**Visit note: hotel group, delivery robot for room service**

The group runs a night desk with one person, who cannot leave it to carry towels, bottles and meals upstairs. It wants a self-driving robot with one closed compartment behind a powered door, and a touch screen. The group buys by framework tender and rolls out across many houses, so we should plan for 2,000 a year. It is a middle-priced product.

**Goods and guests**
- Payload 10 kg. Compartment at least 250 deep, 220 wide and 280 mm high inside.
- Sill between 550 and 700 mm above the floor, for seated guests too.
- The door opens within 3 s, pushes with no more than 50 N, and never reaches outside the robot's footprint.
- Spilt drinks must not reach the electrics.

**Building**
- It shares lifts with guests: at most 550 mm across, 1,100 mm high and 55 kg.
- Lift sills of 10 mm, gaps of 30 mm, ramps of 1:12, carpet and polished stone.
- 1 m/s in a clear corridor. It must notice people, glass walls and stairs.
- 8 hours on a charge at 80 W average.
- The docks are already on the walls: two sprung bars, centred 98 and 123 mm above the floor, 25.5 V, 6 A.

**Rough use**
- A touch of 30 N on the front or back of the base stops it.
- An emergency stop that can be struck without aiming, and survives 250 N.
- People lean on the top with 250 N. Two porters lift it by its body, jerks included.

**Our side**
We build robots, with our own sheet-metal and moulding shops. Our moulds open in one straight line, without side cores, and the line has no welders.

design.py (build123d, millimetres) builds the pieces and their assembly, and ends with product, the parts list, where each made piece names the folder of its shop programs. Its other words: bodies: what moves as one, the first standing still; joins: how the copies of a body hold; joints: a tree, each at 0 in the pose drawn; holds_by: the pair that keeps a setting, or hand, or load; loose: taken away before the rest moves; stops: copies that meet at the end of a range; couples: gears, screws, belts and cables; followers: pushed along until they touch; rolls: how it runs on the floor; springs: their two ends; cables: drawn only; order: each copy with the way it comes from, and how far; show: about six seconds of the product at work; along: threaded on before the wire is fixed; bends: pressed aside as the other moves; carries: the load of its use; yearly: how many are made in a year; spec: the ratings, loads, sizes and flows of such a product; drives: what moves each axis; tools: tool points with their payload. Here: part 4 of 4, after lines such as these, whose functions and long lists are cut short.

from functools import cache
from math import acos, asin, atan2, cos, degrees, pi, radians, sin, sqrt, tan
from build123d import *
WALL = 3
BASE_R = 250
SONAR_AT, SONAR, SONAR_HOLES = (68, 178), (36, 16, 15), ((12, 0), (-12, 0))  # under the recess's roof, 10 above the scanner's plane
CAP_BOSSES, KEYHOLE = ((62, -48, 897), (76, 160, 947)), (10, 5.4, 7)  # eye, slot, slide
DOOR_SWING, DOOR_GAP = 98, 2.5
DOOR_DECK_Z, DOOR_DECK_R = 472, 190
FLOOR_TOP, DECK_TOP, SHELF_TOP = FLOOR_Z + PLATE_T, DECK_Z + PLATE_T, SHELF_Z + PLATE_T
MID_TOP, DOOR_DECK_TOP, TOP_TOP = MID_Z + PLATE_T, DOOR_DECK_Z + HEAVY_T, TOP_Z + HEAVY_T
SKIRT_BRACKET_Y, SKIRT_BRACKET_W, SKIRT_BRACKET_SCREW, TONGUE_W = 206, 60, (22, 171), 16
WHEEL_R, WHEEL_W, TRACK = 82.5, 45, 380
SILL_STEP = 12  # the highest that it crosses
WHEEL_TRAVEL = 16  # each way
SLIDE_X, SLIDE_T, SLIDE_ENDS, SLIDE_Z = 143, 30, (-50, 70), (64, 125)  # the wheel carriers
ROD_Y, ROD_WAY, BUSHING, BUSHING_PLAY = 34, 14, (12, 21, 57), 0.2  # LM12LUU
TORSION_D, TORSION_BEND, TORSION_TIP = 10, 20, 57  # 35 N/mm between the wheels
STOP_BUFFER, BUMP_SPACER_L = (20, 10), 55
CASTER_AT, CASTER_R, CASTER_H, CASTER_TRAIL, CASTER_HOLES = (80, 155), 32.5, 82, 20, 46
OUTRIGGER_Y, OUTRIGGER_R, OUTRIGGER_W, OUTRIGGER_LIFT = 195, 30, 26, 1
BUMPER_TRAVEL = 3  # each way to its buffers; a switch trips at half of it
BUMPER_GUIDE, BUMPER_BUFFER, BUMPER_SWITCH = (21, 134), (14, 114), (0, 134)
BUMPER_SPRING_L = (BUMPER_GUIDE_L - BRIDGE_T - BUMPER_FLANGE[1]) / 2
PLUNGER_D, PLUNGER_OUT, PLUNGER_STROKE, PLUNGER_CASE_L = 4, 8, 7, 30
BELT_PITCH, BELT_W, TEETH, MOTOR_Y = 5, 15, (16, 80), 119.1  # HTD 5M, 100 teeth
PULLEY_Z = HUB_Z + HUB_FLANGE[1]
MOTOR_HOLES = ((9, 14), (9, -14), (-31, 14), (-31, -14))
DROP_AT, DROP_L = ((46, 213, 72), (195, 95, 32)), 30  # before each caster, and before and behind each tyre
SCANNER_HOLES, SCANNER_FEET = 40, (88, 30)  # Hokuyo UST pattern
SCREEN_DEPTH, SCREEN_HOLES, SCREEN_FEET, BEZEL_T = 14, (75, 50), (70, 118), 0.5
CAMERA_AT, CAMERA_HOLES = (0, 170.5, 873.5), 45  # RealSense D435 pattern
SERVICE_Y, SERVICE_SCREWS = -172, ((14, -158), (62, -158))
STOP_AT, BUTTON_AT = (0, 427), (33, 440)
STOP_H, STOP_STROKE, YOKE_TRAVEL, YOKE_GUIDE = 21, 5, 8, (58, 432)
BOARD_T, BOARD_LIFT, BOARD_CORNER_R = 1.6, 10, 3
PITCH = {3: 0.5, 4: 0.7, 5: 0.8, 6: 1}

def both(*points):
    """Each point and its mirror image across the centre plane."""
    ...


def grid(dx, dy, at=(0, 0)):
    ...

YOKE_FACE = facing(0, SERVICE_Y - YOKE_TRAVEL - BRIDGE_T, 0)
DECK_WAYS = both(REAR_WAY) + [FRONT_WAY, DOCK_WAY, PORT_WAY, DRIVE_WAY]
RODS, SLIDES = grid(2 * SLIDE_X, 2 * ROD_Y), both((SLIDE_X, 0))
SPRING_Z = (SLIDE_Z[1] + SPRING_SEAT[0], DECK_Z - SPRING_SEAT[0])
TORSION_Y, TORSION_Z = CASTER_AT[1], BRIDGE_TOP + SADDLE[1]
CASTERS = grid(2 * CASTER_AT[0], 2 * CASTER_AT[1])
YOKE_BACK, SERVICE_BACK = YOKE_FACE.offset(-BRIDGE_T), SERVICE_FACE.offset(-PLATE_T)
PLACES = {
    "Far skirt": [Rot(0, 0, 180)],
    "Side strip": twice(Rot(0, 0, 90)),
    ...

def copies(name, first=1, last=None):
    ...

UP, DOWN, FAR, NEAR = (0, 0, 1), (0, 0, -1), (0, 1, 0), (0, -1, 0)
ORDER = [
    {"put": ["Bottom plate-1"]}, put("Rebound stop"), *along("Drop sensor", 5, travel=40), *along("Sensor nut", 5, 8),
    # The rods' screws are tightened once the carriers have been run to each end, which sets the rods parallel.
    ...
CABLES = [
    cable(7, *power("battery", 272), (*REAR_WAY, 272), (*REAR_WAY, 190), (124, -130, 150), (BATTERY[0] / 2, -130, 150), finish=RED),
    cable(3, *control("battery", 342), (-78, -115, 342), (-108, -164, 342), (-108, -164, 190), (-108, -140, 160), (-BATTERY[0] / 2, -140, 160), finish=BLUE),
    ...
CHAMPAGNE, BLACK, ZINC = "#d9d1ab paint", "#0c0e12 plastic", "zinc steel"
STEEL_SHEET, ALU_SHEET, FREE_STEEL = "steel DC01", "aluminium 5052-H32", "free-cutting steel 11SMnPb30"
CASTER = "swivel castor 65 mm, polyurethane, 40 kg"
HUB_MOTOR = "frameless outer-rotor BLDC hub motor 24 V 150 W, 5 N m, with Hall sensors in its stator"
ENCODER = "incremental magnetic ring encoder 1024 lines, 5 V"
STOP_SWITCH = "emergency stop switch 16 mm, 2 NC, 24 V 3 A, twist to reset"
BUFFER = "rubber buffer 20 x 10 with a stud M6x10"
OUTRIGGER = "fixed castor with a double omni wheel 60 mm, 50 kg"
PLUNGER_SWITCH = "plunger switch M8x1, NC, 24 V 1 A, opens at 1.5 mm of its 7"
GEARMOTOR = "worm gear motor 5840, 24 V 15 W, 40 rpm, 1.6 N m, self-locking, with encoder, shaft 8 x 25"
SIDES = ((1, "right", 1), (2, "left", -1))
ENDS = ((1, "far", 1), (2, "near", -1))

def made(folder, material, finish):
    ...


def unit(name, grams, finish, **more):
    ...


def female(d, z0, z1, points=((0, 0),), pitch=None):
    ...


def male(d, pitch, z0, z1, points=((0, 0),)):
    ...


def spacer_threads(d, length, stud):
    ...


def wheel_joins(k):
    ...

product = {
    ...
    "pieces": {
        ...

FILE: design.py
        "Post": made("post", FREE_STEEL, ZINC),
        "Caster bridge": made("caster_bridge", "mild steel S235", ZINC),
        "Battery runner": made("battery_runner", "acetal (POM)", BLACK),
        "Battery retainer": made("battery_retainer", STEEL_SHEET, ZINC),
        "Battery guard": made("battery_guard", STEEL_SHEET, ZINC),
        "Battery pad": made("battery_pad", "foam", "black rubber"),
        "Skirt bracket": made("skirt_bracket", "mild steel S235", ZINC),
        "Bumper plate": made("bumper_plate", "mild steel S235", "black paint"),
        "Bumper spring": made("bumper_spring", "spring steel", "blackened steel"),
        "Skirt tab": made("skirt_tab", STEEL_SHEET, ZINC),
        "Contact insulator": made("contact_insulator", "acetal (POM)", BLACK),
        "Charging contact": made("charging_contact", "brass C260", "nickel"),
        "Scanner bracket": made("scanner_bracket", STEEL_SHEET, ZINC),
        "Lower upright": made("lower_upright", "aluminium 6063-T6", "aluminium"),
        "Upper upright": made("upper_upright", "aluminium 6063-T6", "aluminium"),
        "Mid deck": made("mid_deck", ALU_SHEET, "aluminium"),
        "Scanner hatch": made("scanner_hatch", STEEL_SHEET, ZINC),
        "Door deck": made("door_deck", STEEL_SHEET, ZINC),
        "Bin shelf": made("bin_shelf", ALU_SHEET, "aluminium"),
        "Top frame": made("top_frame", STEEL_SHEET, "black paint"),
        "Screen bracket": made("screen_bracket", STEEL_SHEET, ZINC),
        "Seam rail": made("seam_rail", "mild steel S235", ZINC),
        "Service panel": made("service_panel", "mild steel S235", "black paint"),
        "Stop yoke": made("stop_yoke", "mild steel S235", ZINC),
        "Yoke spring": made("yoke_spring", "spring steel", "blackened steel"),
        "Axle": made("axle", "steel C45", "blackened steel"),
        "Wheel hub": made("wheel_hub", "aluminium A356", "aluminium"),
        "Hub cover": made("hub_cover", "aluminium A356", "aluminium"),
        "Tyre": made("tyre", "rubber NR", "black rubber"),
        "Wheel carrier": made("wheel_carrier", "aluminium 6061-T6", "aluminium"),
        "Axle clamp": made("axle_clamp", "mild steel S235", ZINC),
        "Guide rod": made("guide_rod", "hardened shaft steel", "steel"),
        "Bar saddle": made("bar_saddle", "acetal (POM)", BLACK),
        "Anti-roll bar": made("anti_roll_bar", "spring steel", "blackened steel"),
        "Spring seat": made("spring_seat", "acetal (POM)", BLACK),
        "Wheel spring": made("wheel_spring", "spring steel", "blackened steel"),
        "Spindle": made("spindle", FREE_STEEL, "blackened steel"),
        "Spindle spacer": made("spindle_spacer", "aluminium 6061-T6", "aluminium"),
        "Bearing spacer": made("bearing_spacer", "aluminium 6061-T6", "aluminium"),
        "Door hub": made("door_hub", "aluminium 6061-T6", "aluminium"),
        "Door carrier": made("door_carrier", STEEL_SHEET, ZINC),
        "Shelf post": made("shelf_post", FREE_STEEL, ZINC),
        "Door buffer": made("door_buffer", "rubber NR", "black rubber"),
        "Door glide": made("door_glide", "acetal (POM)", BLACK),
        "Power board": made("power_board", "FR4", "green"),
        "Control board": made("control_board", "FR4", "green"),
        "Stator": unit(HUB_MOTOR, 1250, "copper"),
        "Magnet ring": unit(HUB_MOTOR, 460, "steel"),
        "Encoder head": unit(ENCODER, 10, "green plastic"),
        "Encoder ring": unit(ENCODER, 20, "blackened steel"),
        "Shaft seal": unit("radial shaft seal 17x28x4 NBR", 3, "black rubber", material="rubber NBR"),
        "Hub bearing inner ring": {"bought": "BEARING 6002"},
        "Hub bearing outer ring": {"bought": "BEARING 6002"},
        "Cover bearing inner ring": {"bought": "BEARING 6003"},
        "Cover bearing outer ring": {"bought": "BEARING 6003"},
        "Door bearing inner ring": {"bought": "BEARING 6804"},
        "Door bearing outer ring": {"bought": "BEARING 6804"},
        "Ball bushing": unit("linear ball bushing LM12LUU", 80, "steel"),
        "Bar eye": unit("polymer spherical plain bearing igubal EGLM-10", 2, "dark grey plastic"),
        "Outrigger fork": unit(OUTRIGGER, 135, "blackened steel"),
        "Outrigger wheel": unit(OUTRIGGER, 80, "dark grey rubber"),
        "Bumper bush": unit("flanged polymer plain bush 6.2 x 8.2 x 5.5", 0.3, "dark grey plastic"),
        "Bumper guide": unit("shoulder screw ISO 7379 6 x 30, M5", 11, "blackened steel", material="steel", threads=male(5, PITCH[5], 0, -9.5)),
        "Bumper buffer": unit(BUFFER, 9, "black rubber", material="rubber NR", threads=male(6, 1, 0, -10)),
        "Bumper switch": unit(PLUNGER_SWITCH, 10, "nickel", threads=male(8, 1, 0, -PLUNGER_CASE_L)),
        "Bumper plunger": unit(PLUNGER_SWITCH, 1.5, "steel"),
        "Bump stop": unit(BUFFER, 9, "black rubber", material="rubber NR", threads=male(6, 1, 0, -10)),
        "Rebound stop": unit(BUFFER, 9, "black rubber", material="rubber NR", threads=male(6, 1, 0, -10)),
        "Bump spacer": unit("hexagon standoff M6x55, 13 across flats, female-female", 57, ZINC, material="steel",
                            threads=female(6, 0, 15) + female(6, BUMP_SPACER_L, BUMP_SPACER_L - 15)),
        "Caster plate": unit(CASTER, 110, ZINC),
        "Caster fork": unit(CASTER, 115, ZINC),
        "Caster wheel": unit(CASTER, 90, "dark grey rubber"),
        "Door motor": unit(GEARMOTOR, 370, "steel", threads=female(4, 0, -8, MOTOR_HOLES)),
        "Door motor shaft": unit(GEARMOTOR, 20, "steel"),
        "Door pulley": unit("timing pulley HTD 5M, 80 teeth, bored and drilled to order", 470, "aluminium"),
        "Motor pulley": unit("timing pulley HTD 5M, 16 teeth, bore 8", 25, "aluminium",
                             threads=[{"male": False, "d": 4, "pitch": PITCH[4], "from": [0, 9.5, -6], "to": [0, 4, -6]}]),
        "Door belt": unit("endless timing belt HTD 500-5M-15", 30, "black rubber", material="rubber CR"),
        "Door sensor": unit("inductive proximity sensor M8x1, 2 mm range, 24 V, NPN", 15, "nickel", threads=male(8, 1, 0, 45)),
        "Drop sensor": unit("infrared floor sensor M8x1, range taught between 20 and 120 mm, 24 V, NPN", 12, "nickel", threads=male(8, 1, 0, DROP_L)),
        "Battery": unit("LiFePO4 battery pack 22.4 V 30 Ah with BMS protection, thermistor, CAN gauge and pull strap", 6000, "#2b4f9e plastic"),
        "Servo drive": unit("two-channel hub servo driver 24 V, 15 A rated and 30 A peak a channel, CAN, stop input, dynamic brake", 430, "dark grey paint"),
        "Computer": unit("fanless navigation computer 12 V 15 W with IMU and CAN", 850, "dark grey paint"),
        "Router": unit("4G and Wi-Fi router 12 V 4 W", 190, "grey paint", threads=male(6.35, 0.7, 25, 31, both((32, 15)))),
        "Antenna": unit("rod antenna, SMA", 10, BLACK, threads=female(6.35, 0, 7, pitch=0.7)),
        "Scanner": unit("laser scanner Hokuyo UST-10LX, 270 degrees, 12 V 4 W", 130, BLACK, threads=female(3, 0, 6, grid(SCANNER_HOLES, SCANNER_HOLES))),
        "Depth camera": unit("depth camera RealSense D435, USB 5 V 2 W", 72, "dark grey paint", threads=female(3, 0, 5, both((CAMERA_HOLES / 2, 0)))),
        "Screen": unit("8 inch touchscreen with its computer and audio amplifier, 12 V 8 W", 480, "#23272e plastic", threads=female(3, 0, 6, grid(*SCREEN_HOLES))),
        "Fan": unit("fan 50x50x10, 24 V 1.5 W", 20, BLACK),
        "Fan guard": unit("finger guard 50 mm", 4, BLACK),
        "Speaker": unit("boxed speaker 70 x 30 x 16, 4 ohm 3 W", 30, BLACK),
        "Microphone array": unit("round array of seven microphones with a self-adhesive gasket, USB 5 V 0.5 W", 20, "green plastic"),
        "LED strip": unit("flexible LED strip 24 V 6 W, 10 x 1450", 35, "#30f0c0 plastic"),
        "Door seal": unit("self-adhesive pile strip 5 x 2.1 x 330", 2, "black rubber", material="felt"),
        "Sill seal": unit("self-adhesive EPDM strip 10 x 5.5 x 255", 8, "light grey rubber", material="rubber EPDM"),
        "Jamb seal": unit("self-adhesive EPDM lip profile 12 + 16, 230 long", 11, "light grey rubber", material="rubber EPDM"),
        "Bin washer": unit("bonded sealing washer 4.1 x 9 x 1, stainless with EPDM", 0.4, "steel"),
        "Sonar": unit("boxed ultrasonic sensor 36 x 16 x 15, 60 degree beam, 5 V", 10, "dark grey plastic", threads=female(3, 0, -6, SONAR_HOLES)),
        "Stop button": unit(STOP_SWITCH, 17, BLACK, threads=male(16, 1, 0, -12)),
        "Stop mushroom": unit(STOP_SWITCH, 5, "red plastic"),
        "Linear bearing": unit("flanged linear ball bushing LMH6L", 28, "steel"),
        "Guide washer": unit("nylon spacer 6.2 x 12 x 3", 0.3, "white plastic"),
        "Stop pad": unit("self-adhesive rubber bumper 12 x 8, 50 Shore A", 1, "black rubber", material="rubber EPDM"),
        "Yoke guide": unit("shoulder screw ISO 7379 6 x 50, M5", 14, "blackened steel", material="steel", threads=male(5, PITCH[5], 0, -9.5)),
        "Power button": unit("latching push switch 16 mm, 24 V 5 A", 16, "steel", threads=male(16, 1, 0, -12)),
        "Release button": unit("momentary push switch 16 mm, 24 V 1 A", 16, "steel", threads=male(16, 1, 0, -12)),
        "Range sensor": unit("infrared time-of-flight range sensor on a flange, 60 degree field, 2 m, 5 V", 12, BLACK),
        "Port": unit("panel socket M8x1, four poles, 4 A a pole", 3, "blackened steel", threads=male(8, 1, 0, -10)),
        "Charger inlet": unit("panel power socket M12x1, T-coded, 12 A a pole", 9, "blackened steel", threads=male(12, 1, 0, -11)),
        "Cable bushing": unit("grommet for a 30 mm hole", 2, "black rubber", material="rubber"),
        "Cable clip": unit("self-adhesive cable clip 5 mm", 2, BLACK),
        "Window magnet": {"bought": "MAGNET 8x3"},
        "Strip magnet": {"bought": "MAGNET 6x3"},
        "Angle": unit("angle bracket for 20 x 20 profile", 7, "aluminium"),
        "Slot nut": unit("T-slot nut M4 for slot 6", 3, ZINC, threads=female(4, -0.6, -5.2)),
        "Board spacer": unit("hexagon standoff M3x10, male-female", 2, "brass", threads=spacer_threads(3, BOARD_LIFT, 5)),
        "Short cap spacer": unit("hexagon standoff M4x30, male-female", 10, "brass", threads=spacer_threads(4, CAP_BOSSES[0][2] - TOP_TOP, 6)),
        "Long cap spacer": unit("hexagon standoff M4x80, male-female", 28, "brass", threads=spacer_threads(4, CAP_BOSSES[1][2] - TOP_TOP, 6)),
        "Cap insert": {"bought": "INSERT M4x8"},
        "Cap stud": unit("low-head shoulder screw 5 x 3.2, M4", 2, "steel", material="steel", threads=male(4, PITCH[4], 0, -6)),
        "Button nut": unit("panel nut M16x1", 3, "nickel", threads=female(16, 0, 3, pitch=1)),
        "Sensor nut": {"bought": "ISO4035 M8x1"},
        "Port nut": {"bought": "ISO4035 M8x1"},
        "Inlet nut": unit("panel nut M12x1", 2, "nickel", threads=female(12, 0, 3, pitch=1)),
        "Rotor set screw": {"bought": "ISO4026 M5x8"},
        "Pulley set screw": {"bought": "ISO4026 M4x6"},
        "Floor screw": {"bought": "ISO7380 M6x16"},
        "Deck screw": {"bought": "ISO7380 M6x16"},
        "Clamp screw": {"bought": "ISO4762 M5x20"},
        "Saddle screw": {"bought": "ISO4762 M4x25"},
        "Outrigger screw": {"bought": "ISO7380 M5x8"},
        "Sonar screw": {"bought": "ISO7380 M3x8"},
        "Ranger screw": {"bought": "ISO7380 M3x8"},
        "Bearing screw": {"bought": "ISO4762 M3x5"},
        "Spindle screw": {"bought": "ISO7380 M6x16"},
        "Bridge screw": {"bought": "ISO7380 M4x10"},
        "Runner screw": {"bought": "ISO7380 M4x16"},
        "Retainer screw": {"bought": "ISO7380 M3x6"},
        "Hatch screw": {"bought": "ISO7380 M3x6"},
        "Caster screw": {"bought": "ISO7380 M5x8"},
        "Upright screw": {"bought": "ISO7380 M5x16"},
        "Pillar screw": {"bought": "ISO4762 M4x100"},
        "Guard screw": {"bought": "ISO7380 M4x8"},
        "Bracket screw": {"bought": "ISO7380 M5x10"},
        "Angle screw": {"bought": "ISO7380 M4x8"},
        "Motor screw": {"bought": "ISO7380 M4x8"},
        "Service screw": {"bought": "ISO7380 M4x8"},
        "Bin screw": {"bought": "ISO7380 M4x10"},
        "Screen foot screw": {"bought": "ISO7380 M3x6"},
        "Top screw": {"bought": "ISO7380 M4x8"},
        "Skirt screw": {"bought": "ISO7380 M3x8", "finish": "blackened steel"},
        "Cover screw": {"bought": "ISO7380 M4x12"},
        "Shelf post screw": {"bought": "ISO7380 M4x12"},
        "Carrier screw": {"bought": "ISO4762 M4x25"},
        "Glide screw": {"bought": "ISO7380 M4x16"},
        "Shelf screw": {"bought": "ISO10642 M4x12"},
        "Drive screw": {"bought": "ISO7380 M3x6"},
        "Scanner screw": {"bought": "ISO7380 M3x6"},
        "Computer screw": {"bought": "ISO7380 M3x6"},
        "Board screw": {"bought": "ISO7380 M3x6"},
        "Router screw": {"bought": "ISO7380 M3x6"},
        "Speaker screw": {"bought": "TAPPING 2.9x9.5"},
        "Rail screw": {"bought": "ISO7380 M5x8"},
        "Rail post screw": {"bought": "ISO7380 M5x20"},
        "Screen screw": {"bought": "ISO7380 M3x8"},
        "Camera screw": {"bought": "ISO7380 M3x6"},
        "Ring screw": {"bought": "ISO7380 M3x8"},
        "Insulator screw": {"bought": "ISO7380 M3x12"},
        "Fan screw": {"bought": "ISO7380 M3x16"},
        "Door screw": {"bought": "ISO7380 M3x8"},
        "Shell screw": {"bought": "ISO10642 M3x8"},
        "Tab screw": {"bought": "ISO10642 M3x8"},
        "Panel screw": {"bought": "TAPPING 2.9x9.5"},
        "Contact screw": {"bought": "TAPPING 2.2x9.5"},
    },
    "bodies": {
        "chassis": ["Bottom plate-1"],
        **{f"{side} suspension": [f"{name}-{k}" for name in ("Wheel carrier", "Axle", "Stator", "Encoder head", "Hub bearing inner ring", "Cover bearing inner ring", "Axle clamp",
                                                             "Bar eye")]
           + copies("Ball bushing", 2 * k - 1, 2 * k) + copies("Spring seat", 2 * k - 1, 2 * k) + copies("Clamp screw", 4 * k - 3, 4 * k) for k, side, _ in SIDES},
        **{f"{side} wheel": [f"{name}-{k}" for name in ("Wheel hub", "Hub cover", "Tyre", "Magnet ring", "Encoder ring", "Shaft seal", "Hub bearing outer ring",
                                                        "Cover bearing outer ring")] + copies("Cover screw", 6 * k - 5, 6 * k)
           + copies("Rotor set screw", 2 * k - 1, 2 * k) for k, side, _ in SIDES},
        **{f"caster {part} {k}": [f"Caster {part}-{k}"] for k in range(1, 5) for part in ("fork", "wheel")},
        **{f"{end} outrigger": [f"Outrigger wheel-{k}"] for k, end, _ in ENDS},
        "bumper": [copy for name in ("Bumper plate", "Bumper guide", "Door skirt", "Far skirt", "Skirt screw", "Skirt tab", "Tab screw", "Contact insulator", "Insulator screw",
                                     "Charging contact", "Contact screw", "Range sensor", "Ranger screw", "Charger inlet", "Inlet nut", "Port", "Port nut") for copy in copies(name)],
        **{f"{end} plunger": [f"Bumper plunger-{k}"] for k, end, _ in ENDS},
        "door": ["Door-1", "Door carrier-1", "Door hub-1", "Door pulley-1", *copies("Door bearing outer ring"), *copies("Carrier screw"), *copies("Door screw")],
        "stop yoke": ["Stop yoke-1", *copies("Yoke guide"), *copies("Guide washer")],
        "stop mushroom": ["Stop mushroom-1"],
        "service cover": ["Shield window-1", "Stop pad-1", *copies("Window magnet")],
        "door pinion": ["Door motor shaft-1", "Motor pulley-1", "Pulley set screw-1"],
    },
    "joins": [
        *wheel_joins(1), *wheel_joins(2),
        *[[f"Door buffer-{k}", f"Shelf post-{k}", "press"] for k in (1, 2)],
        *[[ring, "Door hub-1", "press"] for ring in copies("Door bearing outer ring")],
        *[[bushing, plate, "press"] for bushing, plate in zip(copies("Cable bushing"), len(DECK_WAYS) * ["Deck-1"] + ["Mid deck-1", "Door deck-1", "Bin shelf-1", "Top frame-1"])],
        *[[insert, "Top cap-1", "press"] for insert in copies("Cap insert")],
        *[[magnet, f"{to}-{k}", how] for k in (1, 2) for magnet in copies("Strip magnet", 4 * k - 3, 4 * k) for to, how in (("Side strip", "glue"), ("Seam rail", "magnet"))],
        *[[f"{name}-{k}", f"Battery guard-{k}", "glue"] for name in ("Cable clip", "Battery pad") for k in (1, 2)],
        *[[stuck, "Shield window-1", "glue"] for stuck in ["Stop pad-1", *copies("Window magnet")]],
        ["U border-1", "Door shell-1", "glue"], ["U border-1", "U panel-1", "glue"], ["Face panel-1", "Far shell-1", "glue"], ["Camera window-1", "Face panel-1", "glue"],
        ["Screen bezel-1", "Screen-1", "glue"], ["LED strip-1", "Light ring-1", "glue"], ["Screen gasket-1", "Screen bezel-1", "glue"],
        ["Door seal-1", "U panel-1", "glue"], ["Drip gutter-1", "U panel-1", "glue"], ["Microphone array-1", "Top cap-1", "glue"],
        *[[seal, "Bin-1", "glue"] for seal in ["Sill seal-1", *copies("Jamb seal")]],
    ],

    "joints": [
        *[{"name": f"{side} suspension", "type": "slide", "on": "chassis", "moves": f"{side} suspension", "at": [x * SLIDE_X, ROD_Y, TORSION_Z], "axis": UP,
           "range": [-WHEEL_TRAVEL, WHEEL_TRAVEL]} for _, side, x in SIDES],  # a wheel drops below the casters over a hollow or at the foot of a ramp
        *[{"name": f"{side} wheel", "type": "hinge", "on": f"{side} suspension", "moves": f"{side} wheel", "at": [x * TRACK / 2, 0, WHEEL_R], "axis": [-1, 0, 0]}
          for _, side, x in SIDES],
        *[{"name": f"caster swivel {k}", "type": "hinge", "on": "chassis", "moves": f"caster fork {k}", "at": [x, y, CASTER_H - 8], "axis": UP}
          for k, (x, y) in enumerate(CASTERS, 1)],
        *[{"name": f"caster roll {k}", "type": "hinge", "on": f"caster fork {k}", "moves": f"caster wheel {k}", "at": [x, y - CASTER_TRAIL, CASTER_R], "axis": [-1, 0, 0]}
          for k, (x, y) in enumerate(CASTERS, 1)],
        *[{"name": f"{end} outrigger", "type": "hinge", "on": "chassis", "moves": f"{end} outrigger", "at": [0, y * OUTRIGGER_Y, OUTRIGGER_LIFT + OUTRIGGER_R], "axis": [-1, 0, 0]}
          for _, end, y in ENDS],
        {"name": "bumper", "type": "slide", "on": "chassis", "moves": "bumper", "at": [BUMPER_GUIDE[0], SKIRT_BRACKET_Y, BUMPER_GUIDE[1]], "axis": FAR,
         "range": [-BUMPER_TRAVEL, BUMPER_TRAVEL]},
        *[{"name": f"{end} plunger", "type": "slide", "on": "chassis", "moves": f"{end} plunger", "at": [0, y * SKIRT_BRACKET_Y, BUMPER_SWITCH[1]], "axis": [0, -y, 0],
           "range": [0, PLUNGER_STROKE]} for _, end, y in ENDS],
        {"name": "door", "type": "hinge", "on": "chassis", "moves": "door", "at": [0, 0, PULLEY_Z], "axis": UP, "range": [0, DOOR_SWING]},
        {"name": "door pinion", "type": "hinge", "on": "chassis", "moves": "door pinion", "at": [0, MOTOR_Y, DOOR_DECK_Z], "axis": UP},
        {"name": "stop yoke", "type": "slide", "on": "chassis", "moves": "stop yoke", "at": [YOKE_GUIDE[0], SERVICE_Y, YOKE_GUIDE[1]], "axis": FAR, "range": [0, YOKE_TRAVEL]},
        {"name": "stop mushroom", "type": "slide", "on": "chassis", "moves": "stop mushroom", "at": [STOP_AT[0], SERVICE_Y, STOP_AT[1]], "axis": FAR, "range": [0, STOP_STROKE]},
        {"name": "service cover", "type": "slide", "on": "stop yoke", "moves": "service cover", "at": [0, YOKE_FACE.origin.Y, STOP_AT[1]], "axis": NEAR, "range": [0, 80],
         "loose": True, "holds_by": ["Window magnet-1", "Stop yoke-1"]},  # beyond its pegs it has no guide: it is pulled off its magnets and lifted away
    ],
    "stops": [
        *[{"joint": f"{side} suspension", "at": at, "between": [f"{name}-{k}" for name in pair]}
          for k, side, _ in SIDES for at, *pair in ((WHEEL_TRAVEL, "Wheel carrier", "Bump stop"), (-WHEEL_TRAVEL, "Axle clamp", "Rebound stop"))],
        *[{"joint": "bumper", "at": -y * BUMPER_TRAVEL, "between": [f"Bumper plate-{k}", f"Bumper buffer-{2 * k}"]} for k, _, y in ENDS],
        {"joint": "stop yoke", "at": 0, "between": ["Guide washer-1", "Linear bearing-1"]},
        {"joint": "stop yoke", "at": YOKE_TRAVEL, "between": ["Stop yoke-1", "Service panel-1"]},
        *[{"joint": "door", "at": at, "between": ["Door carrier-1", buffer]} for at, buffer in zip((0, DOOR_SWING), copies("Door buffer"))],
    ],
    "couples": [{"follows": "door pinion", "drive": "door", "between": ["Motor pulley-1", "Door pulley-1"], "belt": "Door belt-1"}],
    "followers": [{"joint": "stop mushroom", "between": ["Stop mushroom-1", "Stop pad-1"], "toward": -1},
                  *[{"joint": f"{end} plunger", "between": [f"Bumper plunger-{k}", f"Bumper plate-{k}"], "toward": -1} for k, end, _ in ENDS]],
    "bends": [["Stop pad-1", "Stop mushroom-1"]],
    "springs": [
        *[{"copy": spring, "from": [f"{'right' if x > 0 else 'left'} suspension", [x, y, SPRING_Z[0]]], "to": ["chassis", [x, y, SPRING_Z[1]]]}
          for spring, (x, y) in zip(copies("Wheel spring"), RODS)],
        {"copy": "Anti-roll bar-1", "from": ["left suspension", [-SLIDE_X, TORSION_TIP, TORSION_Z]], "to": ["right suspension", [SLIDE_X, TORSION_TIP, TORSION_Z]]},
        *[{"copy": spring, "from": ["chassis", list(seat.position)], "to": ["bumper", list((seat * Pos(0, 0, BUMPER_SPRING_L)).position)]}
          for spring, seat in zip(copies("Bumper spring"), PLACES["Bumper spring"])],
        *[{"copy": spring, "from": ["chassis", [x, SERVICE_BACK.origin.Y, z]], "to": ["stop yoke", [x, YOKE_BACK.origin.Y, z]]}
          for spring, (x, z) in zip(copies("Yoke spring"), both(YOKE_GUIDE))],
    ],
    "rolls": {"along": FAR, "wheels": [[f"{side} wheel", f"Tyre-{k}"] for k, side, _ in SIDES] + [[f"caster roll {k}", f"Caster wheel-{k}"] for k in range(1, 5)]},
    "drives": [
        *[{"joint": f"{side} wheel", "by": [f"Stator-{k}", f"Magnet ring-{k}"], "rated": 5, "peak": 12, "speed": round(degrees(1500 / WHEEL_R))} for k, side, _ in SIDES],
        {"joint": "door", "by": ["Door motor-1", "Door motor shaft-1"], "rated": 4, "peak": 4, "speed": 45,
         "brake": True},
    ],
    "tools": [{"on": "Bin-1", "at": [0, 0, SHELF_TOP + WALL], "payload_kg": 10}],
    "carries": [{"on": ["Bin-1"], "newtons": 100}],
    "cables": CABLES,
    "order": ORDER,
    "show": [
        {"light": True, "seconds": 0.2},
        {"move": {"roll": 350, **{f"{side} suspension": SILL_STEP for _, side, _ in SIDES}}, "seconds": 0.5, "steady": True},
        {"move": {"roll": 700, **{f"{side} suspension": 0 for _, side, _ in SIDES}}, "seconds": 0.6, "steady": True},
        {"move": {"door": DOOR_SWING}, "seconds": 2.2},
        {"light": True, "seconds": 0.4},
        {"move": {"door": 0}, "seconds": 2.2},
        {"move": {"roll": 630, **{f"caster swivel {k}": 180 for k in range(1, 5)}}, "seconds": 0.3, "steady": True},
        {"move": {"roll": 405}, "seconds": 0.9, "steady": True},
    ],
    "spec": {"size": [2 * BASE_R, 2 * BASE_R, 970], "grams": 47000, "volts": 22.4, "watts": 80, "run_hours": 8,
             "loads": [{"on": "Top cap-1", "newtons": 250, "way": DOWN}, *[{"on": struck, "newtons": 250, "way": FAR} for struck in ("Shield window-1", "Stop button-1")],
                       *[{"on": rail, "newtons": 490, "way": UP} for rail in copies("Seam rail")],  # lifted by the shells, with a jerk of twice its weight
                       *[{"joint": f"{side} wheel", "newton_metres": 12} for _, side, _ in SIDES]]},
}
